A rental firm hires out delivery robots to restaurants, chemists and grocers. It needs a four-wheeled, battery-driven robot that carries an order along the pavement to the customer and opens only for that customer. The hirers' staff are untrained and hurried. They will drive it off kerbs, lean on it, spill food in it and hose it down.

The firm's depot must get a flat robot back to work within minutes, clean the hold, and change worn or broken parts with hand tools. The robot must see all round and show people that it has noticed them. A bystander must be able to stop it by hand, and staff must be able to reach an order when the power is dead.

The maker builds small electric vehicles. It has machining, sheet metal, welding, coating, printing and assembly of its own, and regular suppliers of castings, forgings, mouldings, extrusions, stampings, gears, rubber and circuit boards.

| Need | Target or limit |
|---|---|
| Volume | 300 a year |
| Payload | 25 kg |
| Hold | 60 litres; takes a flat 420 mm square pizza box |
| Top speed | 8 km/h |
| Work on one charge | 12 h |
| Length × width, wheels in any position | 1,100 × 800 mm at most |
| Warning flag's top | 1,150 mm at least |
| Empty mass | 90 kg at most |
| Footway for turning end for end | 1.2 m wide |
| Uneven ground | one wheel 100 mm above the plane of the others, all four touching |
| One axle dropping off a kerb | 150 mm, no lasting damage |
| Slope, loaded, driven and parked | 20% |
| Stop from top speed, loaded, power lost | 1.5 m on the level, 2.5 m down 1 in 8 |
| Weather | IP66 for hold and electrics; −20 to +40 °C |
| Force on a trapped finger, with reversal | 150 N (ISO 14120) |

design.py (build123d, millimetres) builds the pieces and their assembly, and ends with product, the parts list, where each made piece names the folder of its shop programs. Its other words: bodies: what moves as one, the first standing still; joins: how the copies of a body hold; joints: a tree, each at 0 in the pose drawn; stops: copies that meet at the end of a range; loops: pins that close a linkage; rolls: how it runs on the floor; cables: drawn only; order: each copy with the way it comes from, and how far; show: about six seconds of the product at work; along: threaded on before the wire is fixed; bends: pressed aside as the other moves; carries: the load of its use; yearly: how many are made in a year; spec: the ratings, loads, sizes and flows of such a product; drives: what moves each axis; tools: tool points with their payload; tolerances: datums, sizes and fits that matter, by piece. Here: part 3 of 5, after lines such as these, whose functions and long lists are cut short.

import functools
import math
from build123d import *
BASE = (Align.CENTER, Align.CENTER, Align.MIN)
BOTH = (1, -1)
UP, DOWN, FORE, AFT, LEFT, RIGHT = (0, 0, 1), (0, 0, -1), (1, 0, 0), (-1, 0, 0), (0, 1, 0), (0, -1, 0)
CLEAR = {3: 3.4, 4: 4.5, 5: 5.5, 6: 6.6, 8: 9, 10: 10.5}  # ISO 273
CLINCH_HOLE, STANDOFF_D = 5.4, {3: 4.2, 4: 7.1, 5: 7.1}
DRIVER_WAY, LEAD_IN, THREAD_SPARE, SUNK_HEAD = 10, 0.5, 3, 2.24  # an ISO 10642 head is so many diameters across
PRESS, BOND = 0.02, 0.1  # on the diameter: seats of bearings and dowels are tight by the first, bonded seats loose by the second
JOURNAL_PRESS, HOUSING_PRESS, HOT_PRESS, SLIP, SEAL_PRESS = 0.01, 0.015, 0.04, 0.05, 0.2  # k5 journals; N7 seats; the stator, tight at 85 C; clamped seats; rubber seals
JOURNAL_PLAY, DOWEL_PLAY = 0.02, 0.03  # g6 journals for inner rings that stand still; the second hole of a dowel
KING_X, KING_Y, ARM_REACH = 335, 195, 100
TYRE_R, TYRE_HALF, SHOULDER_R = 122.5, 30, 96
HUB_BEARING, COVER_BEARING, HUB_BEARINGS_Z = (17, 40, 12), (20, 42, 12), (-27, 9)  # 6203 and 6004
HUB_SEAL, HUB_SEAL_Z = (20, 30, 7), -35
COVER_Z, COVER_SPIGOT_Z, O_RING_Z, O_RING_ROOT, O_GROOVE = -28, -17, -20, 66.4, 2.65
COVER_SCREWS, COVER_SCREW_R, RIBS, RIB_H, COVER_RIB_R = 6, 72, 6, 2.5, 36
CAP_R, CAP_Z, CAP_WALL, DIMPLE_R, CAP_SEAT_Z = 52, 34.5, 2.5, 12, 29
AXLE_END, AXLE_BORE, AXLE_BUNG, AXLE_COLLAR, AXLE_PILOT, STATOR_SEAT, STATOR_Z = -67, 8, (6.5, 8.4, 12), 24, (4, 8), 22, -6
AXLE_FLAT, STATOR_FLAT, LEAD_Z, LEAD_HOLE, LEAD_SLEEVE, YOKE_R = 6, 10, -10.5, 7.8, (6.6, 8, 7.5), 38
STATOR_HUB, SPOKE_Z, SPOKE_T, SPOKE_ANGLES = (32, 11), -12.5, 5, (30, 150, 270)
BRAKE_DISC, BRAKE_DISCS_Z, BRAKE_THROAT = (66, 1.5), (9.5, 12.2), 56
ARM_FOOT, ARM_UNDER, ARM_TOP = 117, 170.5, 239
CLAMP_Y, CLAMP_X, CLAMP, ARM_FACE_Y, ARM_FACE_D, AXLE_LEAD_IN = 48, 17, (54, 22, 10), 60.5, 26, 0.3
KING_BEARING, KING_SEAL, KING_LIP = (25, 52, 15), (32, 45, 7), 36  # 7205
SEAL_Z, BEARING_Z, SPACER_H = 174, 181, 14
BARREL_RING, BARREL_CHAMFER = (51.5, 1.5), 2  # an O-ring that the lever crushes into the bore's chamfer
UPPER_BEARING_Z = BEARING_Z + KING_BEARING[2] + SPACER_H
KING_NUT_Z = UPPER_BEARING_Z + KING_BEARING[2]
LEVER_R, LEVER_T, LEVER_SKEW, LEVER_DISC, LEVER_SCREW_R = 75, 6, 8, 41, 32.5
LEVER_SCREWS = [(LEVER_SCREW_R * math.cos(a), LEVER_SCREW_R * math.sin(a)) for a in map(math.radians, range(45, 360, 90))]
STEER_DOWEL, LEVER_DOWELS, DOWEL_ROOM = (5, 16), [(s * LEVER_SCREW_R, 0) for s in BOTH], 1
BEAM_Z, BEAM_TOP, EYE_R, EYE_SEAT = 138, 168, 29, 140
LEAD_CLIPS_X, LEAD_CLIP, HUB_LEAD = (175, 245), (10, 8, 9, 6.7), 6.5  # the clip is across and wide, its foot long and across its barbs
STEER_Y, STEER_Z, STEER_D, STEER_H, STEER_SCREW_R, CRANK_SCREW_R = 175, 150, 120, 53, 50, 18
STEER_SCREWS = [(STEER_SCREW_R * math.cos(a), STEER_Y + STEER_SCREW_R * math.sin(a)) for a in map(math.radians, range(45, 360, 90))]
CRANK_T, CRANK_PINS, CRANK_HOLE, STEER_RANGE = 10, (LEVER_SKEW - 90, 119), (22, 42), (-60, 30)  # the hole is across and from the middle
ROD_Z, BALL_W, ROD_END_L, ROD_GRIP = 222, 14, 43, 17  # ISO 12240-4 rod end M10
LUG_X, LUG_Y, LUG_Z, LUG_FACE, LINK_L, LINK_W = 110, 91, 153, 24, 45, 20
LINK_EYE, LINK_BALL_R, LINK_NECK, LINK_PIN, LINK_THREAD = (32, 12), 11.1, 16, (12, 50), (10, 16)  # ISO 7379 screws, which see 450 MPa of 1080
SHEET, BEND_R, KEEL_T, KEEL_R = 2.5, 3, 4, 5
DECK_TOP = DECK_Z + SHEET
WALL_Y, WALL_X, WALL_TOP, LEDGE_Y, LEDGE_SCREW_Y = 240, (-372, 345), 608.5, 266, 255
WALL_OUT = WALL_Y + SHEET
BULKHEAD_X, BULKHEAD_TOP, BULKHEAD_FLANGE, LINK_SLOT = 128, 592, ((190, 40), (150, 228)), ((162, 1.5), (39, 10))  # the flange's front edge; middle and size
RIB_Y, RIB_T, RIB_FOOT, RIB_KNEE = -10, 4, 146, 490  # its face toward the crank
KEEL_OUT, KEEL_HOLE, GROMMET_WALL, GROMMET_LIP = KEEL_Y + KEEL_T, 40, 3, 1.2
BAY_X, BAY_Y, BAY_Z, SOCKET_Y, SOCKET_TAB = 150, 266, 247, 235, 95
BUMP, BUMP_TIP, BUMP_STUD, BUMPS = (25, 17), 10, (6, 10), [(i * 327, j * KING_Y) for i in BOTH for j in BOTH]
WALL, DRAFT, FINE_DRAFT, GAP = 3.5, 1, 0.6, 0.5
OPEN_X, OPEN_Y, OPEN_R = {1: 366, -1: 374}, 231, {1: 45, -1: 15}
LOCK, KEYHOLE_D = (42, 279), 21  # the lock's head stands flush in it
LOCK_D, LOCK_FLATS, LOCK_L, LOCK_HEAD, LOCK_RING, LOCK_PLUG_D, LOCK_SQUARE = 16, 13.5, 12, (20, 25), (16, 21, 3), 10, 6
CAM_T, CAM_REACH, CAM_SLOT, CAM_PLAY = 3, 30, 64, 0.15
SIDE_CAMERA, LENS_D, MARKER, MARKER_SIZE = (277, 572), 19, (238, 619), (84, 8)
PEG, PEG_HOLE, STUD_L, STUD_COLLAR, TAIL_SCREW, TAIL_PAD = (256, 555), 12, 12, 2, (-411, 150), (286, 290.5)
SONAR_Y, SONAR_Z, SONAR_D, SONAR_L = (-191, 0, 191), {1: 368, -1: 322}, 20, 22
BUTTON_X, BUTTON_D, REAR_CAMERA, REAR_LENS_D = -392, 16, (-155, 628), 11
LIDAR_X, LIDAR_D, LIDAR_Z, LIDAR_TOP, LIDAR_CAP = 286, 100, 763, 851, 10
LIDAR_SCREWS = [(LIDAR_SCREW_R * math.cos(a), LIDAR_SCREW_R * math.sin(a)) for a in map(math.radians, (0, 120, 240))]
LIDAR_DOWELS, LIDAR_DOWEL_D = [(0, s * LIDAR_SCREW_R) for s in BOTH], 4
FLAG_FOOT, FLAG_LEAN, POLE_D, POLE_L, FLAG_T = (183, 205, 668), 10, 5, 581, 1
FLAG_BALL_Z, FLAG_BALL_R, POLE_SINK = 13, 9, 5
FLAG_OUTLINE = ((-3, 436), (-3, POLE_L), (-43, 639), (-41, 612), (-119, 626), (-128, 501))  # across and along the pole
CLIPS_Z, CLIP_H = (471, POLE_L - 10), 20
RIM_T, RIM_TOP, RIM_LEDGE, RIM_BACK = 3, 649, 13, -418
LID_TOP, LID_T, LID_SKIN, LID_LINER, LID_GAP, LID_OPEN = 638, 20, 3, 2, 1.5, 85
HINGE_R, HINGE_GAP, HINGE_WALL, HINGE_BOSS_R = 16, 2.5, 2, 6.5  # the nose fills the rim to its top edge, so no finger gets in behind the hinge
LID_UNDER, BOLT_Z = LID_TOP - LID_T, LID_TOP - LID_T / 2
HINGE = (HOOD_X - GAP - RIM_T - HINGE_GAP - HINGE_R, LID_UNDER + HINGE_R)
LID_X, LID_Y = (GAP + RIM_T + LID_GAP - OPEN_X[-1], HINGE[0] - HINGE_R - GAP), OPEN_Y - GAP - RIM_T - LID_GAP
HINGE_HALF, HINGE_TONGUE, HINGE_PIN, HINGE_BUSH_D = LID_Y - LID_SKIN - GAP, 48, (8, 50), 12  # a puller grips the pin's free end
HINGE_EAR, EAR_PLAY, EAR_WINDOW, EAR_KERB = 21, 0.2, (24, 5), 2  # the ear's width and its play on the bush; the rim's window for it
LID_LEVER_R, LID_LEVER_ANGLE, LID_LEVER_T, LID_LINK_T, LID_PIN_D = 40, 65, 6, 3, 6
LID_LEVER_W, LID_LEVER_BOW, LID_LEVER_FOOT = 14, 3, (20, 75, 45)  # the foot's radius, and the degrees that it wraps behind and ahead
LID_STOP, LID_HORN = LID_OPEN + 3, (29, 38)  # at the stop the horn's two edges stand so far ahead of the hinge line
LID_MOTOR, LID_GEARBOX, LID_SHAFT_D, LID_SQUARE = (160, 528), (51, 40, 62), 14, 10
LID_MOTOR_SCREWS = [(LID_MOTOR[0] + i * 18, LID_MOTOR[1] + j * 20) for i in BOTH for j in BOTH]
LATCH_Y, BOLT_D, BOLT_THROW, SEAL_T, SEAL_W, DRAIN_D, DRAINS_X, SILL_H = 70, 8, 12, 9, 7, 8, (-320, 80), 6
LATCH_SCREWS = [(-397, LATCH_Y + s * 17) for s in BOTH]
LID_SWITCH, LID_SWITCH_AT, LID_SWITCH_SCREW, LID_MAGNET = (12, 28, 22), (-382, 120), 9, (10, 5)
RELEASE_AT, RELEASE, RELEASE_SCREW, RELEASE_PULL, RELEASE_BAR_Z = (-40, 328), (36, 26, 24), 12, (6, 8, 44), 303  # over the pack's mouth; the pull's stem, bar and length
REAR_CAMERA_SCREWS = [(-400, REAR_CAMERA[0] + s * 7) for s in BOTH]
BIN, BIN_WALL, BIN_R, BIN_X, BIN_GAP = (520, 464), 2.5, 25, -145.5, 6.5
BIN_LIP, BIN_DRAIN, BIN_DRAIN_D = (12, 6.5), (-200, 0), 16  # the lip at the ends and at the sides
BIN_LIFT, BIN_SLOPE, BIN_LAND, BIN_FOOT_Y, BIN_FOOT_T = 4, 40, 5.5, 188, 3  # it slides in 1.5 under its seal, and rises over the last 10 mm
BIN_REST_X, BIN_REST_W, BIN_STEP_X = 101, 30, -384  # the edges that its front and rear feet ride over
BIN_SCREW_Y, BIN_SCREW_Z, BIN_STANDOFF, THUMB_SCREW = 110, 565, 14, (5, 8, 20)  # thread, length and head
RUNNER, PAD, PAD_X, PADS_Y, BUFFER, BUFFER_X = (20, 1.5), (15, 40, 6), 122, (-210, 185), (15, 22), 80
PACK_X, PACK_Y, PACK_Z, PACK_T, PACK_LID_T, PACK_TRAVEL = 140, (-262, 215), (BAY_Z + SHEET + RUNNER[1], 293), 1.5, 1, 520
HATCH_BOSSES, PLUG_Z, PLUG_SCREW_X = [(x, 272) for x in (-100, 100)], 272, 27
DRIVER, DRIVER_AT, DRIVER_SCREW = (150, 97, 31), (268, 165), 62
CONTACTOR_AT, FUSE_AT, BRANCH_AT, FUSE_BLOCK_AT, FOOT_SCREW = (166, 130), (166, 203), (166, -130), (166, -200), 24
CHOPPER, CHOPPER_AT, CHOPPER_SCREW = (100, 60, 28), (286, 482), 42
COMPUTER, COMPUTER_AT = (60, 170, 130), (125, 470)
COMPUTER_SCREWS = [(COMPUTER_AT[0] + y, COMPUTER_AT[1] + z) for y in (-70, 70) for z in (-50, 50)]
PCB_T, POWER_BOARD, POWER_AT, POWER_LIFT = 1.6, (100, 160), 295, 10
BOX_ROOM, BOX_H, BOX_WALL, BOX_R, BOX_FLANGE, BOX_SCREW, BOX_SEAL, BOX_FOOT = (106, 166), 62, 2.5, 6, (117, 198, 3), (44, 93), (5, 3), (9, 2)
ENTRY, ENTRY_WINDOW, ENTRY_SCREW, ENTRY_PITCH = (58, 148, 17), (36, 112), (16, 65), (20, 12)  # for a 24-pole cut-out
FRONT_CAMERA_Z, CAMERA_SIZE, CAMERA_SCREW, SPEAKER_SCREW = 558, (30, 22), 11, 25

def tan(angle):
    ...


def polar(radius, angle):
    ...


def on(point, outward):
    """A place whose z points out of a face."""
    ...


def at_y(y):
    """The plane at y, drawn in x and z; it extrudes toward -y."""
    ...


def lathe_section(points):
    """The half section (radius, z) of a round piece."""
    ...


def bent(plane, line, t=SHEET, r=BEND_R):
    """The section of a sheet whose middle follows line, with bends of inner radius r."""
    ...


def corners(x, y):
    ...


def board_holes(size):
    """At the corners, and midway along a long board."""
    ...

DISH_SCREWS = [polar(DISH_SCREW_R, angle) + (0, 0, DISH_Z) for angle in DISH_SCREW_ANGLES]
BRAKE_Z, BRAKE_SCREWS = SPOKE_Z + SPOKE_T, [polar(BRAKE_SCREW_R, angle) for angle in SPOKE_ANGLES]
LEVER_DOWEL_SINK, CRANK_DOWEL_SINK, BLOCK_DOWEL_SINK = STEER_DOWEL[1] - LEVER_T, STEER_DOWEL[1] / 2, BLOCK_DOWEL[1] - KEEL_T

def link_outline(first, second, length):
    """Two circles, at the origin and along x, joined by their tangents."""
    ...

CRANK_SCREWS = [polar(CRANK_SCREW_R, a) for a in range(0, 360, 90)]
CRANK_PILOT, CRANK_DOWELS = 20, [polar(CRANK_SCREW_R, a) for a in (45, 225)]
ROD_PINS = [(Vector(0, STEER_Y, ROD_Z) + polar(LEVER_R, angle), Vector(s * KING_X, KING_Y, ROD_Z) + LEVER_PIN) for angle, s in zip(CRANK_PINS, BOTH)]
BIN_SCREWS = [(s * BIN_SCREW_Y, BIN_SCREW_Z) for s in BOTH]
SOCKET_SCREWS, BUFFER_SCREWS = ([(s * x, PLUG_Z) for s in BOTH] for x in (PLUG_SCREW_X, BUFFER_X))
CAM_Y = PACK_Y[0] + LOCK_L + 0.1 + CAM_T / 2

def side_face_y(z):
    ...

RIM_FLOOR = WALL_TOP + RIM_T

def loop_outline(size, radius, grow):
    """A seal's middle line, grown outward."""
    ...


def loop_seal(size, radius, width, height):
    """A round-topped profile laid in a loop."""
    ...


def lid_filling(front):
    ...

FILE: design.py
def make_lid_liner():
    with BuildPart() as liner:
        extrude(lid_filling(LID_X[1]), amount=LID_LINER)
    return liner.part


def hinge_section():
    """A hollow nose about the hinge line, and two tongues that are bonded between the lid's skins; x and z. A heel carries the liner's face on to the nose, so the seal meets no step."""
    with BuildSketch() as hollows:
        Circle(HINGE_R - HINGE_WALL)
        Circle(HINGE_BOSS_R, mode=Mode.SUBTRACT)
        with PolarLocations(HINGE_R / 2, 3, start_angle=LID_LEVER_ANGLE):
            Rectangle(HINGE_R, HINGE_WALL, mode=Mode.SUBTRACT)
        fillet(hollows.vertices(), 1.5)
    with BuildSketch() as section:
        Circle(HINGE_R)
        with Locations((-HINGE_TONGUE / 2, LID_T - LID_SKIN - 1 - HINGE_R), (-HINGE_TONGUE / 2, LID_LINER + 1 - HINGE_R)):
            Rectangle(HINGE_TONGUE, 2)
        with Locations((0, -HINGE_R)):
            Rectangle(HINGE[0] - LID_X[1] - BOND, LID_LINER + 1, align=(Align.MAX, Align.MIN))
        add(hollows.sketch, mode=Mode.SUBTRACT)
    return section.sketch


HINGE_PIN_DEPTH = 21


def make_hinge_bar():
    with BuildPart() as bar:
        with BuildSketch(Plane.XZ):
            add(hinge_section())
        extrude(amount=HINGE_HALF, both=True)
        with Locations(*(on((0, s * HINGE_HALF, 0), (0, s, 0)) for s in BOTH)):
            Hole((HINGE_PIN[0] - PRESS) / 2, HINGE_PIN_DEPTH)
    return bar.part


HINGE_BUSH_FLANGE = OPEN_Y - GAP - RIM_T - HINGE_HALF - 0.5
HINGE_BUSH_L, HINGE_BUSH_NOSE = 17, (HINGE_BUSH_D - EAR_PLAY) / 2

HINGE_BUSH_PROFILE = [(8, -HINGE_BUSH_FLANGE), (8, 0), (HINGE_BUSH_D / 2 + 0.03, 0), (HINGE_BUSH_D / 2 + 0.03, 3.5), (HINGE_BUSH_NOSE, 4),
                      (HINGE_BUSH_NOSE, HINGE_BUSH_L - LEAD_IN), (HINGE_BUSH_NOSE - LEAD_IN, HINGE_BUSH_L)]


def make_hinge_bush():
    """Pressed into the rim's wall from inside; its nose slides on through the tub's ear."""
    bore = HINGE_PIN[0] / 2 + 0.05
    with BuildPart() as bush:
        revolve(lathe_section([(bore, -HINGE_BUSH_FLANGE), *HINGE_BUSH_PROFILE, (bore, HINGE_BUSH_L)]))
    return bush.part


def make_lid_lever():
    """Its foot is welded round the hinge bar's nose, over a spoke; x runs out from the hinge line.
    Its horn lies under the hood, and lands on the bulkhead's flange when a hand pushes the open lid on against the clutch."""
    (foot, behind, ahead), (near, far), drop = LID_LEVER_FOOT, LID_HORN, HINGE[1] - BULKHEAD_TOP
    tip = polar(LID_LEVER_R, LID_STOP - LID_LEVER_ANGLE)
    with BuildPart() as lever:
        with BuildSketch() as outline:
            add(link_outline(foot, LID_LEVER_W / 2, LID_LEVER_R))
            split(bisect_by=Plane.XZ)
            Circle(foot)
            Polygon((0, 0), polar(200, -behind), polar(200, ahead), align=None, mode=Mode.INTERSECT)
            with BuildLine() as spine:
                ThreePointArc((0, 0), (LID_LEVER_R / 2, -LID_LEVER_BOW), (LID_LEVER_R, 0))
            SlotArc(spine.wire(), LID_LEVER_W)
            fillet(outline.vertices().sort_by_distance((foot, LID_LEVER_W / 2))[0], 5)
            with Locations(Rot(0, 0, LID_LEVER_ANGLE - LID_STOP) * Pos(near, drop)):
                RectangleRounded(far - near, drop - tip.Y, 1, align=(Align.MIN, Align.MAX))
            fillet(outline.vertices().sort_by_distance((near, LID_LEVER_W / 2))[0], 3)
            Circle(HINGE_R, mode=Mode.SUBTRACT)
        extrude(outline.sketch, amount=LID_LEVER_T)
        with Locations((LID_LEVER_R, 0)):
            Hole(2.5)
    return lever.part


def lid_crank_as_cut():
    with BuildPart() as crank:
        with BuildSketch():
            add(link_outline(13, 7, LID_LEVER_R))
            Circle(LID_SQUARE / 2 - 0.1, mode=Mode.SUBTRACT)
        extrude(amount=LID_LEVER_T)
    return crank.part


def make_lid_crank():
    """On a square, whose flats bear 80 MPa when the clutch slips."""
    with BuildPart() as crank:
        add(lid_crank_as_cut())
        Box(LID_SQUARE + DOWEL_PLAY, LID_SQUARE + DOWEL_PLAY, LID_LEVER_T, align=BASE, mode=Mode.SUBTRACT)
        with Locations((LID_LEVER_R, 0)):
            Hole(2.5)
    return crank.part


LID_LINK_L = math.dist(HINGE, LID_MOTOR)


def make_lid_link():
    with BuildPart() as link:
        with BuildSketch() as outline:
            add(link_outline(6.5, 6.5, LID_LINK_L))
            with Locations((0, 0), (LID_LINK_L, 0)):
                Circle(LID_PIN_D / 2 + 0.1, mode=Mode.SUBTRACT)
        extrude(outline.sketch, amount=LID_LINK_T)
    return link.part


BIN_Z, BIN_RUN = DECK_TOP + BIN_LIFT, BIN_LIFT / tan(BIN_SLOPE)
BIN_TOP, BIN_DRAIN_AT = WALL_TOP - BIN_GAP - BIN_Z, (BIN_DRAIN[0] - BIN_X, BIN_DRAIN[1])


@functools.cache
def bin_body(inset):
    """The bin as a solid, inset from its outside; it has the cargo space's full size at its mouth, and 302 from its floor to the rim's ledge."""
    grow = BIN_WALL - inset
    with BuildPart() as body:
        with BuildSketch(Plane.XY.offset(BIN_TOP)):
            RectangleRounded(BIN[0] + 2 * grow, BIN[1] + 2 * grow, BIN_R + grow)
        extrude(amount=BIN_TOP - inset, dir=DOWN, taper=DRAFT)
        fillet(body.edges().group_by(Axis.Z)[0], 12 - inset)
    return body.part


def bin_foot(edge, sole):
    """A rib at each side, with a flat sole that ends just beyond a frame's edge and a slope ahead of it."""
    toe, top = edge - BIN_X + BIN_LAND, GAP if sole else 3 * BIN_LIFT
    with BuildPart() as foot:
        with BuildSketch(*(at_y(s * BIN_FOOT_Y) for s in BOTH)):
            Polygon((toe - 2 * BIN_LAND, sole), (toe, sole), (toe + BIN_RUN, sole + BIN_LIFT), (toe + BIN_RUN + 0.1, top), (toe - 2 * BIN_LAND - GAP, top), align=None)
        extrude(amount=BIN_FOOT_T / 2, both=True)
    return foot.part


def bin_as_moulded():
    with BuildPart() as box:
        add(bin_body(0))
        add([bin_foot(BIN_REST_X, 0), bin_foot(BIN_STEP_X, -BIN_LIFT)])
        with BuildSketch(Plane.XY.offset(BIN_TOP)):
            RectangleRounded(BIN[0] + 2 * BIN_LIP[0], BIN[1] + 2 * BIN_LIP[1], BIN_R + BIN_LIP[1])
        extrude(amount=-BIN_WALL)  # stiffens the mouth and meets the seal
        add(bin_body(BIN_WALL), mode=Mode.SUBTRACT)
    return box.part


def bin_front(z):
    """The inside of the bin's front wall at a height above its underside."""
    return BIN[0] / 2 - (BIN_TOP - z) * tan(DRAFT)


def make_cargo_bin():
    """Slides in from the tail on the deck, clear of its seal, until a push of 110 N runs its four feet up; a load settles its floor on the deck.
    Two thumb screws inside it hold it to the bulkhead, so it comes out only with the lid unlocked; it is rinsed in place through its drain."""
    with BuildPart() as box:
        add(bin_as_moulded())
        with Locations(BIN_DRAIN_AT):
            Hole(BIN_DRAIN_D / 2)
        with Locations(*(on((BIN[0] / 2, y, z - BIN_Z), FORE) for y, z in BIN_SCREWS)):
            Hole(CLEAR[6] / 2, 5)
    return box.part


def make_bin_seal():
    """The lid seal's profile, hung under the rim. The bin's lip is under its crown all round by the time it has risen, and squeezes it 2.5."""
    return loop_seal((BIN[0] + BIN_LIP[0], BIN[1] + BIN_LIP[1]), BIN_R + BIN_LIP[1] / 2, SEAL_W, SEAL_T)


# ---------------------------------------------------------------- flag

FLAG_STUD, FLAG_FLANGE, FLAG_RELIEF, FLAG_WASHER = 16, (11, 3), (3.1, 2.5), (8.4, 16, 1.6)


def make_flag_socket():
    """Ball-topped stud M8; the pole's bore leans back, and a set screw lets a broken pole be changed from outside."""
    with BuildPart() as socket:
        with BuildSketch(Plane.XZ):
            with BuildLine():
                Polyline((FLAG_BALL_R, FLAG_BALL_Z), (FLAG_BALL_R, FLAG_FLANGE[1]), FLAG_FLANGE, (FLAG_FLANGE[0], 0), (FLAG_RELIEF[0], 0), (FLAG_RELIEF[0], -FLAG_RELIEF[1]), (4, -FLAG_RELIEF[1]),
                         (4, 1 - FLAG_STUD), (3, -FLAG_STUD), (0, -FLAG_STUD), (0, FLAG_BALL_Z + FLAG_BALL_R))
                RadiusArc((0, FLAG_BALL_Z + FLAG_BALL_R), (FLAG_BALL_R, FLAG_BALL_Z), FLAG_BALL_R)
            make_face()
        revolve()
        with Locations(Pos(0, 0, FLAG_BALL_Z) * Rot(0, -FLAG_LEAN, 0) * Pos(0, 0, -POLE_SINK)):
            Cylinder(POLE_D / 2 + 0.05, 20, align=BASE, mode=Mode.SUBTRACT)
        with Locations(on((0, FLAG_BALL_R, FLAG_BALL_Z), LEFT)):
            Hole(2, FLAG_BALL_R)
    return socket.part


def make_flag():
    with BuildPart() as flag:
        with BuildSketch() as outline:
            Polygon(*((x - 2, y) for x, y in FLAG_OUTLINE), align=None)
            fillet([v for v in outline.vertices() if v.X < -100], 10)
            fillet([v for v in outline.vertices() if -60 < v.X < -20], 2)
        extrude(amount=FLAG_T)
    return flag.part


def make_flag_clip():
    with BuildPart() as clip:
        with BuildSketch():
            Circle(POLE_D / 2 + 2)
            with Locations((-10, 0)):
                RectangleRounded(20, FLAG_T + 3, 1)
            Circle(POLE_D / 2 + 0.1, mode=Mode.SUBTRACT)
            with Locations((-15, 0)):
                Rectangle(20, FLAG_T + 0.1, mode=Mode.SUBTRACT)
        extrude(amount=CLIP_H / 2, both=True)
    return clip.part


# ---------------------------------------------------------------- battery and boards

PACK_BEND = 2


def lock_outline(play):
    """The double D of a cam lock's barrel."""
    with BuildSketch() as outline:
        Circle((LOCK_D + play) / 2)
        Rectangle(LOCK_FLATS + play, 2 * LOCK_D, mode=Mode.INTERSECT)
    return outline.sketch


def make_battery_tray():
    """The lock sits in its end wall, and the cam passes its floor and the bay's, which load it in shear."""
    x, z, half = PACK_X - PACK_T / 2, PACK_Z[0] + PACK_T / 2, (PACK_Y[1] - PACK_Y[0]) / 2
    ends = (PACK_Y[0] + PACK_T / 2, PACK_Y[1] - PACK_T / 2)
    relief = PACK_T + PACK_BEND + 1.5
    with BuildPart() as tray:
        extrude(bent(at_y(sum(PACK_Y) / 2), [(-x, PACK_Z[1]), (-x, z), (x, z), (x, PACK_Z[1])], PACK_T, PACK_BEND), amount=half - relief, both=True)
        extrude(bent(Plane.YZ, [(ends[0], PACK_Z[1] + PACK_BEND), (ends[0], z), (ends[1], z), (ends[1], PACK_Z[1] + PACK_BEND)], PACK_T, PACK_BEND), amount=PACK_X - relief, both=True)
        with Locations(*(on((x, PACK_Y[0], z), RIGHT) for x, z in HATCH_BOSSES)):
            Hole(CLINCH_HOLE / 2, PACK_T)
        with Locations(*(on((x, PACK_Y[1], z), LEFT) for x, z in SOCKET_SCREWS)):
            Hole(CLEAR[4] / 2, PACK_T)
        with BuildSketch(at_y(PACK_Y[1])):
            with Locations((0, PLUG_Z)):
                SlotOverall(34, 16)
        extrude(amount=PACK_T, mode=Mode.SUBTRACT)
        with BuildSketch(at_y(PACK_Y[0] + PACK_T)):
            with Locations(LOCK):
                add(lock_outline(0.2))
        extrude(amount=PACK_T, mode=Mode.SUBTRACT)
        with Locations((LOCK[0], CAM_Y, PACK_Z[0])):
            Box(CAM_SLOT, CAM_T + 2 * CAM_PLAY, PACK_T, align=BASE, mode=Mode.SUBTRACT)
    return tray.part


def make_battery_lid():
    """Its lips lap the tray's sides and are bonded there. The case is no seal: its open corners drain, and what it holds is potted."""
    x, z = PACK_X + PACK_LID_T / 2, PACK_Z[1] + PACK_BEND + PACK_LID_T / 2
    with BuildPart() as lid:
        extrude(bent(at_y(sum(PACK_Y) / 2), [(-x, z - 20), (-x, z), (x, z), (x, z - 20)], PACK_LID_T, PACK_BEND), amount=(PACK_Y[1] - PACK_Y[0]) / 2, both=True)
    return lid.part


def make_board(size):
    with BuildPart() as board:
        with BuildSketch():
            Rectangle(*size)
            with Locations(*board_holes(size)):
                Circle(1.6, mode=Mode.SUBTRACT)
        extrude(amount=PCB_T)
    return board.part


BOX_SOLE, BOX_TOP = BOX_FOOT[1], BOX_FOOT[1] + BOX_H


@functools.cache
def box_body(inset):
    """The board's box as a solid, inset from its outside; z = 0 is the deck."""
    with BuildPart() as body:
        with BuildSketch(Plane.XY.offset(BOX_SOLE)):
            add(loop_outline(BOX_ROOM, BOX_R, BOX_WALL - inset))
        extrude(amount=BOX_H - inset, taper=DRAFT)
        fillet(body.edges().group_by(Axis.Z)[-1], 4 - inset)
    return body.part


def make_board_box():
    """Shuts the power board in against the deck. Four feet set the gasket's squeeze, and the leads leave through a split entry in its top."""
    with BuildPart() as box:
        add(box_body(0))
        with BuildSketch(Plane.XY.offset(BOX_SOLE)):
            RectangleRounded(BOX_FLANGE[0], BOX_FLANGE[1], 8)
        extrude(amount=BOX_FLANGE[2])
        with Locations(*corners(*BOX_SCREW)):
            Cylinder(BOX_FOOT[0] / 2, BOX_FOOT[1], align=BASE)
            Hole(CLEAR[4] / 2)
        add(box_body(BOX_WALL), mode=Mode.SUBTRACT)
        with BuildSketch(Plane.XY.offset(BOX_TOP)):
            RectangleRounded(*ENTRY_WINDOW, 3)
            with Locations(*corners(*ENTRY_SCREW)):
                Circle(CLEAR[4] / 2)
        extrude(amount=-BOX_WALL, mode=Mode.SUBTRACT)
    return box.part


def make_box_gasket():
    """Closed-cell foam at its free thickness, squeezed a third."""
    with BuildPart() as gasket:
        with BuildSketch():
            add(loop_outline(BOX_ROOM, BOX_R, BOX_SEAL[0]))
            add(loop_outline(BOX_ROOM, BOX_R, 0), mode=Mode.SUBTRACT)
        extrude(amount=BOX_SEAL[1])
    return gasket.part


# ---------------------------------------------------------------- standard parts and bought units

HEADS = {"ISO7380": {3: (5.7, 1.65), 4: (7.6, 2.2), 5: (9.5, 2.75), 8: (14, 4.4), 10: (17.5, 5.5)}, "ISO4762": {4: (7, 4), 6: (10, 6), 8: (13, 8)}, "TAPPING": {4.2: (8, 3.5)}}


def make_screw(standard, d, length):
    with BuildPart() as screw:
        tip = [(0, -length), (0.39 * d, -length), (d / 2, 0.11 * d - length)]
        if standard == "ISO4026":
            top, head = 0, [(d / 2, 0)]
        elif standard == "ISO10642":
            top, head = 0, [(d / 2, d * (1 - SUNK_HEAD) / 2), (d * SUNK_HEAD / 2, 0)]
        else:
            across, top = HEADS[standard][d]
            crown = [(across / 2, 0.9 * top), (0.45 * across, top)] if standard == "ISO4762" else [(across / 2, 0.15 * top), (0.42 * across, 0.6 * top), (0.3 * across, top)]
            head = [(d / 2, 0), (across / 2, 0), *crown]
        revolve(lathe_section([*tip, *head, (0, top)]))
        with BuildSketch(Plane.XY.offset(top)):
            RegularPolygon(0.3 * d, 6)
        extrude(amount=-0.4 * d, mode=Mode.SUBTRACT)
    return screw.part


def make_shoulder_screw(shoulder, thread, head):
    """Each size is (across, long); the shoulder stands on z = 0."""
    with BuildPart() as screw:
        revolve(lathe_section([(0, -thread[1]), (thread[0] / 2, -thread[1]), (thread[0] / 2, 0), (shoulder[0] / 2 - 0.02, 0), (shoulder[0] / 2 - 0.02, shoulder[1]), (head[0] / 2, shoulder[1]), (head[0] / 2, shoulder[1] + head[1]), (0, shoulder[1] + head[1])]))
        with BuildSketch(Plane.XY.offset(shoulder[1] + head[1])):
            RegularPolygon(0.28 * shoulder[0], 6)
        extrude(amount=-0.7 * head[1], mode=Mode.SUBTRACT)
    return screw.part


def make_nut(d, flats, height):
    with BuildPart() as nut:
        with BuildSketch():
            RegularPolygon(flats / 2, 6, major_radius=False)
            Circle(d / 2, mode=Mode.SUBTRACT)
        extrude(amount=height)
    return nut.part


def make_nyloc_nut(d, flats, height, collar):
    """collar: across at its foot and its top, and the nut's whole height."""
    with BuildPart() as nut:
        add(make_nut(d, flats, height))
        with Locations((0, 0, height)):
            Cone(collar[0] / 2, collar[1] / 2, collar[2] - height, align=BASE)
        Hole(d / 2)
    return nut.part


def make_ring(bore, outside, height):
    """Washers, bearing rings, standoffs, pins and pads."""
    with BuildPart() as ring:
        Cylinder(outside / 2, height, align=BASE)
        if bore:
            Hole(bore / 2)
    return ring.part


def make_shaft_seal(bore, outside, height):
    a, b = (bore - SEAL_PRESS) / 2, (outside + SEAL_PRESS) / 2
    with BuildPart() as seal:
        revolve(lathe_section([(b, 0), (b, height), (b - 1.5, height), (b - 1.5, 2), (a + 2.5, 2), (a + 2.5, height - 1), (a, height - 1), (a, height - 2), (a + 1, 0)]))
    return seal.part


def make_o_ring(bore, cord):
    with BuildPart() as ring:
        Torus((bore + cord) / 2, cord / 2)
    return ring.part


def make_clinch_nut():
    with BuildPart() as nut:
        revolve(lathe_section([(2, -0.9), (CLINCH_HOLE / 2, -0.9), (CLINCH_HOLE / 2, 0), (3.95, 0), (3.95, 2), (2, 2)]))
    return nut.part


def make_lock_nut():
    """KM5."""
    with BuildPart() as nut:
        add(make_ring(KING_BEARING[0], 38, 7))
        with PolarLocations(19, 4):
            Box(4, 5, 20, mode=Mode.SUBTRACT)
    return nut.part


def make_bush(size, flange):
    a, b = size[0] / 2, (size[1] + SLIP) / 2  # sold oversize for an H7 bore
    with BuildPart() as bush:
        revolve(lathe_section([(a, -flange[1]), (flange[0] / 2, -flange[1]), (flange[0] / 2, 0), (b, 0), (b, size[2]), (a, size[2])]))
    return bush.part


def make_ball(radius, width, bore):
    with BuildPart() as ball:
        Sphere(radius)
        Box(3 * radius, 3 * radius, width, mode=Mode.INTERSECT)
        Hole(bore / 2)
    return ball.part


ROD_BALL_R = 9.5


def make_rod_end():
    with BuildPart() as end:
        Cylinder(14, 10.5)
        with Locations(on((12, 0, 0), FORE)):
            Cone(5.2, 8, 8, align=BASE)
        with Locations(on((20, 0, 0), FORE)):
            Cylinder(8, ROD_END_L - 20, align=BASE)
        with Locations(on((ROD_END_L, 0, 0), FORE)):
            Hole(5, ROD_GRIP + 4)
        Sphere(ROD_BALL_R + 0.03, mode=Mode.SUBTRACT)
    return end.part


def make_drop_link():
    with BuildPart() as link:
        with Locations((0, 0), (LINK_L, 0)):
            Cylinder(LINK_EYE[0] / 2, LINK_EYE[1])
        with Locations((LINK_L / 2, 0)):
            Box(LINK_L, LINK_EYE[0] / 2, LINK_EYE[1])
        with Locations((0, 0), (LINK_L, 0)):
            Sphere(LINK_BALL_R + 0.03, mode=Mode.SUBTRACT)
    return link.part


def make_link_ball():
    """Its necks keep the eye clear of the bar, which tips 10 degrees against it."""
    with BuildPart() as ball:
        Sphere(LINK_BALL_R)
        Box(3 * LINK_BALL_R, 3 * LINK_BALL_R, LINK_W, mode=Mode.INTERSECT)
        Cylinder(LINK_NECK / 2, LINK_W)
        Hole(LINK_PIN[0] / 2)
    return ball.part


STEER_OUTPUT_R, STEER_OUTPUT_Z, STEER_PLUG = 25, STEER_H - 10, (STEER_D / 2 + 9, 30)


def make_steering_actuator():
    with BuildPart() as case:
        Cylinder(STEER_D / 2, STEER_H - 3, align=BASE)
        chamfer(case.edges().group_by(Axis.Z)[-1], 3)
        with Locations((0, 0, STEER_H)):
            Hole(STEER_OUTPUT_R + 0.05, STEER_H - STEER_OUTPUT_Z)
        with Locations(*(on((x, y - STEER_Y, 0), DOWN) for x, y in STEER_SCREWS)):
            Hole(3, 13)
        with Locations(on((STEER_PLUG[0] - 12, 0, STEER_PLUG[1]), FORE)):
            Cylinder(6, 12, align=BASE)  # M12 socket
    return case.part


def make_steering_output():
    with BuildPart() as flange:
        with Locations((0, 0, STEER_OUTPUT_Z)):
            Cylinder(STEER_OUTPUT_R, STEER_H - STEER_OUTPUT_Z, align=BASE)
        with Locations((0, 0, STEER_H)):
            Cylinder(CRANK_PILOT / 2, 3, align=BASE)
            with Locations(*CRANK_SCREWS):
                Hole(2.5, 10)
            with Locations(*CRANK_DOWELS):
                Hole((STEER_DOWEL[0] + DOWEL_PLAY) / 2, CRANK_DOWEL_SINK + DOWEL_ROOM)
    return flange.part


PLUG_H, DRIVER_PLUG, FUSE, FUSE_POLE, CONTACTOR_H, CONTACTOR_POLE, MARKER_DEPTH = 8, (50, 36), (28, 60, 20), 16, 40, 9, 11


def make_unit(size, holes, d, depth, plugs=()):
    """A boxed unit that stands on z = 0, with tapped holes underneath and sockets (x, y, length along x, width) on top."""
    with BuildPart() as unit:
        Box(*size, align=BASE)
        fillet(unit.edges().filter_by(Axis.Z), min(size) / 8)
        for x, y, length, width in plugs:
            with Locations((x, y, size[2])):
                Box(length, width, PLUG_H, align=BASE)
        if holes:
            with Locations(*(on((x, y, 0), DOWN) for x, y in holes)):
                Hole(d / 2, depth)
    return unit.part


DRIVER_HOLES, CHOPPER_HOLES, FOOT_HOLES = [(s * DRIVER_SCREW, 0) for s in BOTH], [(s * CHOPPER_SCREW, 0) for s in BOTH], [(0, s * FOOT_SCREW) for s in BOTH]
COMPUTER_HOLES = [(y - COMPUTER_AT[0], z - COMPUTER_AT[1]) for y, z in COMPUTER_SCREWS]
CAMERA_HOLES, SPEAKER_HOLES = [(s * CAMERA_SCREW, -CAMERA_SCREW) for s in BOTH], [(s * SPEAKER_SCREW, s * SPEAKER_SCREW) for s in BOTH]
PLUG_HOLES, PLUG = [(s * PLUG_SCREW_X, 0) for s in BOTH], (68, 22, (SOCKET_Y - PACK_Y[1]) / 2)
LATCH_HOLES = [(x, y - LATCH_Y) for x, y in LATCH_SCREWS]
LID_SWITCH_HOLES, RELEASE_HOLES = [(0, s * LID_SWITCH_SCREW) for s in BOTH], [(s * RELEASE_SCREW, 0) for s in BOTH]
REAR_CAMERA_HOLES = [(0, y - REAR_CAMERA[0]) for x, y in REAR_CAMERA_SCREWS]


def make_wheel_driver():
    return make_unit(DRIVER, DRIVER_HOLES, 4, 8, [(k * DRIVER_PLUG[0], s * DRIVER_PLUG[1], 26, 10) for k in (-1, 0, 1) for s in BOTH])


def make_fuse_holder():
    return make_unit(FUSE, FOOT_HOLES, 4, 8, [(0, s * FUSE_POLE, 12, 10) for s in BOTH])


FUSE_BLOCK, FUSE_WAYS = (36, 64, 26), {"feed": (0, 22), "left": (-10, -12), "right": (0, -12), "chopper": (10, -12)}


def make_fuse_block():
    return make_unit(FUSE_BLOCK, FOOT_HOLES, 4, 8, [(x, y, 8, 14) for x, y in FUSE_WAYS.values()])


def make_contactor():
    with BuildPart() as contactor:
        add(make_unit((40, 60, 10), FOOT_HOLES, 4, 8))
        Cylinder(19, CONTACTOR_H, align=BASE)
        with Locations(*((0, s * CONTACTOR_POLE, CONTACTOR_H) for s in BOTH)):
            Cylinder(4, 6, align=BASE)
    return contactor.part


def make_computer():
    with BuildPart() as computer:
        add(make_unit((COMPUTER[1], COMPUTER[2], COMPUTER[0]), COMPUTER_HOLES, 4, 8))
        with Locations((0, 0, COMPUTER[0])):
            with GridLocations(10, 0, 15, 1):
                Box(6, COMPUTER[2], 30, mode=Mode.SUBTRACT)
    return computer.part


def make_camera():
    with BuildPart() as camera:
        add(make_unit((CAMERA_SIZE[0], CAMERA_SIZE[0], CAMERA_SIZE[1]), CAMERA_HOLES, 3, CAMERA_SIZE[1]))
        Cylinder(LENS_D / 2, side_face_y(SIDE_CAMERA[1]) - WALL_OUT, align=BASE)
        chamfer(camera.edges().group_by(Axis.Z)[-1], 1)
    return camera.part


def make_rear_camera():
    with BuildPart() as camera:
        add(make_unit((20, 22, 24), REAR_CAMERA_HOLES, 3, 8))
        with Locations(on((0, 0, REAR_CAMERA[1] - RIM_FLOOR), AFT)):
            Cylinder(REAR_LENS_D / 2, 22, align=BASE)
    return camera.part


def make_speaker():
    with BuildPart() as speaker:
        add(make_unit((62, 62, 34), SPEAKER_HOLES, 4, 8))
        with Locations((0, 0, 26)):
            Cone(10, 27, 8, align=BASE, mode=Mode.SUBTRACT)
    return speaker.part


def make_sonar():
    with BuildPart() as sonar:
        a = (SONAR_D - BOND) / 2
        revolve(lathe_section([(0, -SONAR_L), (5, -SONAR_L), (5, -17), (a, -17), (a, 0.5), (a - 0.7, 1.2), (7.5, 1.2), (7.5, 0.6), (0, 0.6)]))
    return sonar.part


def make_marker_lamp():
    with BuildPart() as lamp:
        with BuildSketch():
            SlotOverall(MARKER_SIZE[0] - 0.1, MARKER_SIZE[1] - 0.1)
        extrude(amount=-MARKER_DEPTH)
        chamfer(lamp.edges().group_by(Axis.Z)[-1], 1.5)
    return lamp.part


def make_lidar():
    """Base and window; the scanning head turns inside."""
    with BuildPart() as lidar:
        Cylinder(LIDAR_D / 2, LIDAR_TOP - LIDAR_CAP - LIDAR_Z, align=BASE)
        with Locations(*(on((x, y, 0), DOWN) for x, y in LIDAR_SCREWS + LIDAR_DOWELS)):
            Hole(2, 8)
    return lidar.part


def make_lidar_crown():
    with BuildPart() as crown:
        Cylinder(LIDAR_D / 2 + GAP, LIDAR_CAP, align=BASE)
        chamfer(crown.edges().group_by(Axis.Z)[-1], 2)
    return crown.part


def make_diamond_pin(d, length):
    """Its free half is ground g6 and relieved to two lands, a fifth of its diameter wide."""
    half = [(d / 10, d / 2), (0.4 * d, 0), (d / 10, -d / 2)]
    with BuildPart() as pin:
        Cylinder(d / 2, length / 2, align=BASE)
        with BuildSketch(Plane.XY.offset(length / 2)):
            Circle((d - JOURNAL_PLAY) / 2)
            Polygon(*((-x, y) for x, y in half), *reversed(half), align=None, mode=Mode.INTERSECT)
        extrude(amount=length / 2)
    return pin.part


def make_grommet(hole, sheet, lip=GROMMET_LIP):
    """The sheet lies between z = 0 and its thickness."""
    with BuildPart() as grommet:
        with Locations((0, 0, -GROMMET_LIP)):
            Cylinder(hole / 2 + lip, sheet + 2 * GROMMET_LIP, align=BASE)
        Cylinder(hole, sheet, align=BASE, mode=Mode.SUBTRACT)
        Cylinder(hole / 2, sheet, align=BASE)
        Hole(hole / 2 - GROMMET_WALL)
    return grommet.part


def make_lead_clip():
    """The lead runs along y and snaps in through the slot; the foot stands in a wall behind z = 0."""
    across, wide, foot, barbs = LEAD_CLIP
    with BuildPart() as clip:
        Box(across, wide, across, align=BASE)
        with Locations(on((0, 0, across / 2), LEFT)):
            Hole(HUB_LEAD / 2)
        with Locations((0, 0, across)):
            Box(HUB_LEAD - 2, wide, across, mode=Mode.SUBTRACT)
        with Locations(on((0, 0, 0), DOWN)):
            Cylinder(barbs / 2, foot, align=BASE)
    return clip.part


def make_ball_stud():
    neck, top = PEG_HOLE / 2 - GROMMET_WALL, STUD_COLLAR + SHEET + 2 * GROMMET_LIP
    with BuildPart() as stud:
        revolve(lathe_section([(0, -STUD_L), (1.6, -STUD_L), (2.1, 1 - STUD_L), (2.1, 0), (neck, 0), (neck, top), (neck + 0.7, top + 0.7), (neck + 0.7, top + 2), (1.5, top + 5), (0, top + 5)]))
        add(make_nut(2, 8, STUD_COLLAR))
    return stud.part


SOCKET_SHANK, SOCKET_TAIL = 8, 16


def make_socket(thread, shank, flange, length):
    """Comes up through the deck, whose underside is z = 0; its tails go on to driver, fuses and power board."""
    with BuildPart() as socket:
        revolve(lathe_section([(0, -length), (thread / 2, -length), (thread / 2, -3), (flange / 2, -3), (flange / 2, 0), (shank / 2, 0), (shank / 2, SOCKET_SHANK), (shank / 2 - 3, SOCKET_SHANK), (shank / 2 - 3, SOCKET_TAIL), (0, SOCKET_TAIL)]))
    return socket.part


def make_plug(thread, across, length, screwed):
    """The socket's end lies on z = 0. It passes the keel's grommet."""
    tail = screwed - length
    with BuildPart() as plug:
        revolve(lathe_section([(0, 0), (thread / 2, 0), (thread / 2, screwed), (across / 2, screwed), (across / 2, -8), (across / 2 - 1, -8), (across / 2 - 1, tail + 12), (across / 2 - 3, tail + 10), (across / 2 - 4, tail), (0, tail)]))
    return plug.part


def make_bump_stop():
    """Hangs from z = 0. Its small tip lets the lever turn under it."""
    with BuildPart() as buffer:
        revolve(lathe_section([(0, 0), (BUMP[0] / 2, 0), (BUMP[0] / 2, -9), (BUMP_TIP / 2, -BUMP[1]), (0, -BUMP[1])]))
        Hole(BUMP_STUD[0] / 2, BUMP_STUD[1] - SHEET + 1)
    return buffer.part


def make_pack_buffer():
    """At its free length: squeezed 2, the pair hold the pack against its cam with 100 N."""
    with BuildPart() as buffer:
        Cylinder(BUFFER[0] / 2, BUFFER[1], align=BASE)
        with Locations(on((0, 0, 0), DOWN)):
            Hole(2, 7)
    return buffer.part


def make_pack_pad():
    """Hangs from z = 0 at its free thickness, with a lead-in toward the hatch. Squeezed a third, the four hold the pack down to 3 g."""
    half = PAD[1] / 2
    with BuildPart() as pad:
        with BuildSketch(Plane.YZ):
            Polygon((-half, 0), (-half, -3), (10 - half, -PAD[2]), (half, -PAD[2]), (half, 0), align=None)
        extrude(amount=PAD[0] / 2, both=True)
    return pad.part


def make_pack_runner():
    with BuildPart() as strip:
        Box(RUNNER[0], PACK_Y[1] - PACK_Y[0], RUNNER[1], align=BASE)
    return strip.part


def make_thumb_screw():
    d, length, head = THUMB_SCREW
    with BuildPart() as screw:
        revolve(lathe_section([(0, -length), (d / 2 - LEAD_IN, -length), (d / 2, LEAD_IN - length), (d / 2, 0), (d, 0), (d, 7.5), (head / 2, 7.5), (head / 2, 11.5), (0, 11.5)]))
    return screw.part


def make_bin_bung():
    a = BIN_DRAIN_D / 2 + SEAL_PRESS
    with BuildPart() as bung:
        revolve(lathe_section([(0, 0.2), (a - LEAD_IN, 0.2), (a, 0.7), (a, BIN_WALL), (a + 4, BIN_WALL), (a + 4, BIN_WALL + 2), (0, BIN_WALL + 2)]))
    return bung.part


LEADS = {"right bus": 4, "latch": 4, "lid": 5, "stop": 4, "coil": 4, "computer": 6, "supply": 3, "return": 3, "left bus": 4,
         "right marker": 2.5, "button": 3, "right brakes": 4, "right eye": 4, "front sonars": 3, "left eye": 4, "left brakes": 4, "rear sonars": 3, "left marker": 2.5}
ENTRY_HOLES = {name: ((k // 9 - 0.5) * ENTRY_PITCH[0], (k % 9 - 4) * ENTRY_PITCH[1]) for k, name in enumerate(LEADS)}


def make_cable_entry():
    """A split frame with a slit insert for each lead's diameter."""
    with BuildPart() as entry:
        add(make_unit(ENTRY, corners(*ENTRY_SCREW), 4, 8))
        for name, spot in ENTRY_HOLES.items():
            with Locations(spot):
                Hole(LEADS[name] / 2)
    return entry.part


STOP_L = 30


def make_stop_switch():
    with BuildPart() as switch:
        revolve(lathe_section([(0, -STOP_L), (7, -STOP_L), (7, -10), (8, -10), (8, 0), (10, 0), (10, 5), (6, 5), (6, 12), (15, 12), (15, 17), (11, 21), (0, 22)]))
    return switch.part


LID_GEARBOX_Y, LID_MOTOR_FOOT = (RIB_Y - RIB_T - LID_GEARBOX[1], RIB_Y - RIB_T), LID_MOTOR[1] - 110


def make_lid_gearmotor():
    with BuildPart() as case:
        with Locations((LID_MOTOR[0], sum(LID_GEARBOX_Y) / 2, LID_MOTOR[1] - 5)):
            Box(*LID_GEARBOX)
        with Locations((LID_MOTOR[0] + 4, sum(LID_GEARBOX_Y) / 2, LID_MOTOR_FOOT)):
            Cylinder(19, 80, align=BASE)
        with Locations(on((LID_MOTOR[0], LID_GEARBOX_Y[1], LID_MOTOR[1]), LEFT)):
            Hole(LID_SHAFT_D / 2 + 0.05, 20)
        with Locations(*(on((x, LID_GEARBOX_Y[1], z), LEFT) for x, z in LID_MOTOR_SCREWS)):
            Hole(2, 8)
    return case.part


def make_lid_shaft():
    """z runs along the shaft and ends at the crank's outer face."""
    with BuildPart() as shaft:
        with Locations((0, 0, -LID_LEVER_T)):
            Box(LID_SQUARE, LID_SQUARE, LID_LEVER_T - 0.3, align=BASE)
        Cylinder(LID_SHAFT_D / 2, 2 * LID_LEVER_T, mode=Mode.INTERSECT)
        with BuildSketch(Plane.XY.offset(-LID_LEVER_T)):
            Circle(LID_SHAFT_D / 2)
        extrude(amount=LID_GEARBOX_Y[1] - 20 + LID_LEVER_T)
        Hole(2.5, 12)
    return shaft.part


LATCH_X, BOLT_L = (-410, -376), 28

def make_latch():
    with BuildPart() as case:
        with Locations((sum(LATCH_X) / 2, 0, 0)):
            Box(LATCH_X[1] - LATCH_X[0], 46, 24, align=BASE)
        with Locations(on((LATCH_X[1], 0, BOLT_Z - RIM_FLOOR), FORE)):
            Hole(BOLT_D / 2 + 0.05, BOLT_L - 15 + BOLT_THROW)
        with Locations(*(on((x, y, 0), DOWN) for x, y in LATCH_HOLES)):
            Hole(1.5, 8)
    return case.part


def make_latch_bolt():
    """Its nose draws the lid down over the last millimetre."""
    with BuildPart() as bolt:
        Cylinder(BOLT_D / 2, BOLT_L, align=BASE)
        chamfer(bolt.edges().sort_by(Axis.Z)[-1], 2.5)
    return bolt.part


RELEASE_FOOT, RELEASE_TOP, RELEASE_AXIS = -6, RELEASE[1] - 6, RELEASE[2] / 2 + 1


def make_lid_release():
    """Anchors the sheath of a Bowden cable that draws the latch's bolt when fuse, board or motor has failed. It stands on the wall, y up; a spring inside draws the pull back."""
    with BuildPart() as anchor:
        with Locations((0, (RELEASE_FOOT + RELEASE_TOP) / 2)):
            Box(*RELEASE, align=BASE)
        with Locations(on((0, RELEASE_FOOT, RELEASE_AXIS), RIGHT)):
            Hole(RELEASE_PULL[0] / 2 + 0.05, RELEASE[1] - 4)
        with Locations(*(on((x, y, 0), DOWN) for x, y in RELEASE_HOLES)):
            Hole(2, 8)
    return anchor.part


def make_release_pull():
    """The locked pack lies under it and blocks it, so only the pack's key opens the hold."""
    stem, bar, length = RELEASE_PULL
    low = RELEASE_BAR_Z - RELEASE_AT[1]
    with BuildPart() as pull:
        with Locations(on((0, low, RELEASE_AXIS), LEFT)):
            Cylinder(stem / 2, RELEASE_TOP - 4 - low, align=BASE)
        with Locations(on((0, low, RELEASE_AXIS), FORE)):
            Cylinder(bar / 2, length)
    return pull.part


def make_lock_body():
    """Its head stands outside the tray, on z = 0, and ends flush with the hatch, so the key's shoulder meets the plug."""
    with BuildPart() as lock:
        Cylinder(LOCK_HEAD[0] / 2, LOCK_HEAD[1], align=BASE)
        extrude(lock_outline(0), amount=-LOCK_L)
        Hole(LOCK_PLUG_D / 2 + 0.05)
    return lock.part


CAM_FACE = -LOCK_L - 0.1


def make_lock_plug():
    with BuildPart() as plug:
        with Locations((0, 0, CAM_FACE)):
            Cylinder(LOCK_PLUG_D / 2, LOCK_HEAD[1] - CAM_FACE, align=BASE)
        with Locations(on((0, 0, CAM_FACE), DOWN)):
            Box(LOCK_SQUARE, LOCK_SQUARE, CAM_T - 0.2, align=BASE)
            Hole(2, 8)
        with Locations((0, 0, LOCK_HEAD[1])):
            Box(1.5, 6, 24, mode=Mode.SUBTRACT)
    return plug.part


def make_lock_cam():
    """Its bevel draws the pack home over the last millimetre."""
    with BuildPart() as cam:
        with BuildSketch(Plane.XY.offset(CAM_FACE)):
            add(link_outline(8, 6, CAM_REACH), rotation=-90)
        extrude(amount=-CAM_T)
        chamfer(cam.edges().group_by(Axis.Z)[-1], 1.2)
        Box(LOCK_SQUARE + SLIP, LOCK_SQUARE + SLIP, 3 * LOCK_L, mode=Mode.SUBTRACT)
    return cam.part


# ---------------------------------------------------------------- where each copy stands, and in what order it goes in

places, bodies, joins, joints, loops, stops, order = {}, {"frame": []}, [], [], [], [], []
HERE = Location()


def way_of(base, way):
    return [round(v, 4) for v in (base * Pos(way)).position - base.position]


def point_of(base, *point):
    return [round(v, 3) for v in (base * Pos(*point)).position]


def put(name, at=HERE, body="frame"):
    places.setdefault(name, []).append(at)
    copy = f"{name}-{len(places[name])}"
    bodies.setdefault(body, []).append(copy)
    return copy


def bring(steps, copies, way=None, travel=0, base=HERE):
    steps.append({"put": copies, **({"from": way_of(base, way), "travel": travel} if way else {})})


def fit(steps, name, spots=HERE, way=None, travel=0, body="frame", base=HERE, to=(), how="press"):
    """Puts copies of a piece in one step and joins them to others; gives the first."""
    copies = [put(name, base * at, body) for at in (spots if isinstance(spots, list) else [spots])]
    bring(steps, copies, way, travel, base)
    joins.extend([copy, other, how] for copy in copies for other in to)
    return copies[0]


def fasten(steps, name, points, outward, body="frame", base=HERE, to=()):
    """Screws, nuts and standoffs on a face that looks outward."""
    travel = float(name.rpartition("x")[2]) + 2 if name[-1].isdigit() and "x" in name else 16
    return fit(steps, name, [on(p, outward) for p in points], outward, travel, body, base, to)


def pin_pair(steps, size, feet, outward, travel, body, base, seat):
    """A dowel and a diamond pin, pressed in; the second is narrow toward the first, and so takes up the error in their holes' distance."""
    for kind, foot in zip(("Dowel ", "Diamond pin "), feet):
        fit(steps, kind + size, Location(Plane(foot, x_dir=Vector(feet[1]) - feet[0], z_dir=outward)), outward, travel, body, base, [seat])


def group(steps, name, inner, way=None, travel=0, base=HERE):
    steps.append({"group": name, "steps": inner})
    bring(steps, ["@" + name], way, travel, base)


def joint(name, kind, parent, body, base, at, axis, **more):
    joints.append({"name": name, "type": kind, "on": parent, "moves": body, "at": point_of(base, *at), "axis": way_of(base, axis), **more})


def bearing(steps, kind, z, way, travel, base, inner_body, outer_body, housing):
    inner, outer = put(kind + " inner", base * Pos(0, 0, z), inner_body), put(kind + " outer", base * Pos(0, 0, z), outer_body)
    bring(steps, [inner, outer], way, travel, base)
    joins.append([outer, housing, "press"])
    return inner


def build_wheel(base, corner):
    wheel, arm, steps = corner + " wheel", corner + " arm", []
    shell = fit(steps, "Hub shell", body=wheel, base=base)
    fit(steps, "Magnet ring", HERE, DOWN, 40, wheel, base, [shell], "glue")
    bearing(steps, "Hub bearing", HUB_BEARINGS_Z[1], DOWN, 50, base, arm, wheel, shell)
    fit(steps, "Tyre", HERE, DOWN, 65, wheel, base, [shell])
    core = []
    axle = fit(core, "Wheel axle", body=arm, base=base)
    fit(core, "Lead sleeve", on((0, AXLE_COLLAR / 2, LEAD_Z), RIGHT), LEFT, 9, arm, base, [axle])
    fit(core, "Lead bung", Pos(0, 0, AXLE_END), DOWN, 14, arm, base, [axle])
    fit(core, "Stator", HERE, UP, 45, arm, base, [axle])
    bring(core, [put("Wheel brake", base, arm), *(put("Brake disc", base * Pos(0, 0, z), wheel) for z in BRAKE_DISCS_Z)], UP, 32, base)
    fasten(core, "Button screw M4x10", [p + (0, 0, SPOKE_Z) for p in BRAKE_SCREWS], DOWN, arm, base)
    group(steps, corner + " stator", core, DOWN, 55, base)
    fasten(steps, "Button screw M4x6", DISH_SCREWS, UP, wheel, base)
    lid = []
    cover = fit(lid, "Motor cover", body=wheel, base=base)
    bearing(lid, "Cover bearing", HUB_BEARINGS_Z[0], UP, 14, base, arm, wheel, cover)
    fit(lid, "Axle seal", Pos(0, 0, HUB_SEAL_Z), DOWN, 9, wheel, base, [cover])
    fit(lid, "Cover O-ring", Pos(0, 0, O_RING_Z), UP, 8, wheel, base)
    group(steps, corner + " cover", lid, DOWN, 55, base)
    fasten(steps, "Button screw M4x12", [polar(COVER_SCREW_R, k * 360 / COVER_SCREWS) + (0, 0, COVER_Z) for k in range(COVER_SCREWS)], DOWN, wheel, base)
    fit(steps, "Hub cap", HERE, UP, 12, wheel, base)
    fasten(steps, "Button screw M5x8", [(0, 0, CAP_SEAT_Z + CAP_WALL)], UP, wheel, base)
    joints.append({"name": wheel, "type": "hinge", "on": arm, "moves": wheel, "at": point_of(base, 0, 0, 0), "axis": LEFT})
    return steps


def build_corner(steps, base, corner, beam, beam_copy, swing):
    arm = corner + " arm"
    pin = fit(steps, "Kingpin", HERE, DOWN, 100, beam, base, [beam_copy])
    fit(steps, "Seal sleeve", Pos(0, 0, BEAM_TOP), UP, 70, beam, base)
    barrel = []
    housing = fit(barrel, "Arm", body=arm, base=base)
    pin_pair(barrel, "5x16", [(x, y, ARM_TOP - LEVER_DOWEL_SINK) for x, y in LEVER_DOWELS], UP, 12, arm, base, housing)
    fit(barrel, "Kingpin seal", Pos(0, 0, SEAL_Z), UP, 67, arm, base, [housing])
    lower = bearing(barrel, "Kingpin bearing", BEARING_Z, UP, 60, base, beam, arm, housing)
    fit(barrel, "Outer spacer", Pos(0, 0, UPPER_BEARING_Z - SPACER_H), UP, 45, arm, base)
    group(steps, corner + " barrel", barrel, UP, 120, base)
    fit(steps, "Inner spacer", Pos(0, 0, UPPER_BEARING_Z - SPACER_H), UP, 45, beam, base)
    upper = bearing(steps, "Kingpin bearing", UPPER_BEARING_Z, UP, 31, base, beam, arm, housing)
    joins.extend([ring, pin, "press"] for ring in (lower, upper))
    fit(steps, "Kingpin nut", Pos(0, 0, KING_NUT_Z), UP, 16, beam, base)
    fit(steps, "Outer spacer", Pos(0, 0, KING_NUT_Z), UP, 16, arm, base)
    fit(steps, "Barrel O-ring", Pos(0, 0, ARM_TOP - 0.3 * BARREL_CHAMFER), UP, 4, arm, base)
    fit(steps, "Steering lever", Pos(0, 0, ARM_TOP), UP, 10, arm, base)
    fasten(steps, "Button screw M5x16", [(x, y, ARM_TOP + LEVER_T) for x, y in LEVER_SCREWS], UP, arm, base)
    joint(arm, "hinge", beam, arm, base, (0, 0, UPPER_BEARING_Z), UP, range=swing)
    stops.extend({"joint": arm, "at": angle, "between": [housing, beam_copy]} for angle in swing)
    group(steps, corner + " hub motor", build_wheel(base * Pos(0, ARM_REACH, TYRE_R) * Rot(-90, 0, 0), corner), LEFT, 40, base)
    clamp_z = TYRE_R - AXLE_FLAT - CLAMP[2]
    fit(steps, "Axle clamp", Pos(0, CLAMP_Y, clamp_z), DOWN, 10, arm, base)
    fasten(steps, "Cap screw M8x25", [(s * CLAMP_X, CLAMP_Y, clamp_z) for s in BOTH], DOWN, arm, base)


def build_tie_rod(steps, base, corner, k, crank):
    rod, arm, (a, b) = corner + " rod", corner + " arm", ROD_PINS[k]
    along, half = base * Location(Plane((a + b) / 2, x_dir=b - a, z_dir=UP)), (b - a).length / 2
    inner = []
    fit(inner, ("Long tie rod", "Short tie rod")[k], Rot(0, 90, 0), body=rod, base=along)
    for s, body in ((-1, crank), (1, arm)):
        end = along * Pos(s * half, 0, 0) * Rot(0, 0, 90 + s * 90)
        fit(inner, "Rod lock nut", Pos(ROD_END_L, 0, 0) * Rot(0, 90, 0) * Rot(0, 0, 30), AFT, 25, rod, end)
        bring(inner, [put("Rod end", end, rod), put("Rod end ball", end, body)], AFT, 20, end)
    fit(steps, "Washer M10", Pos(a.X, a.Y, STEER_Z + STEER_H + CRANK_T), UP, 5, crank, base)
    steps.append({"group": corner + " tie rod", "steps": inner})
    steps.append({"put": ["@" + corner + " tie rod"], "path": [[0, 0, 3], way_of(base, (0, -70, 0))]})
    fasten(steps, "Button screw M10x30", [a + (0, 0, BALL_W / 2)], UP, crank, base)
    fit(steps, "Rod spacer", Pos(b + (0, 0, BALL_W / 2)), RIGHT, 30, arm, base)
    fasten(steps, "Button screw M10x45", [(b.X, b.Y, ARM_TOP + LEVER_T)], UP, arm, base)
    fasten(steps, "Nyloc nut M10", [b - (0, 0, BALL_W / 2)], DOWN, arm, base)
    joint(rod, "hinge", crank, rod, base, a, UP)
    loops.append({"between": [rod, arm], "at": point_of(base, *b), "axis": UP})
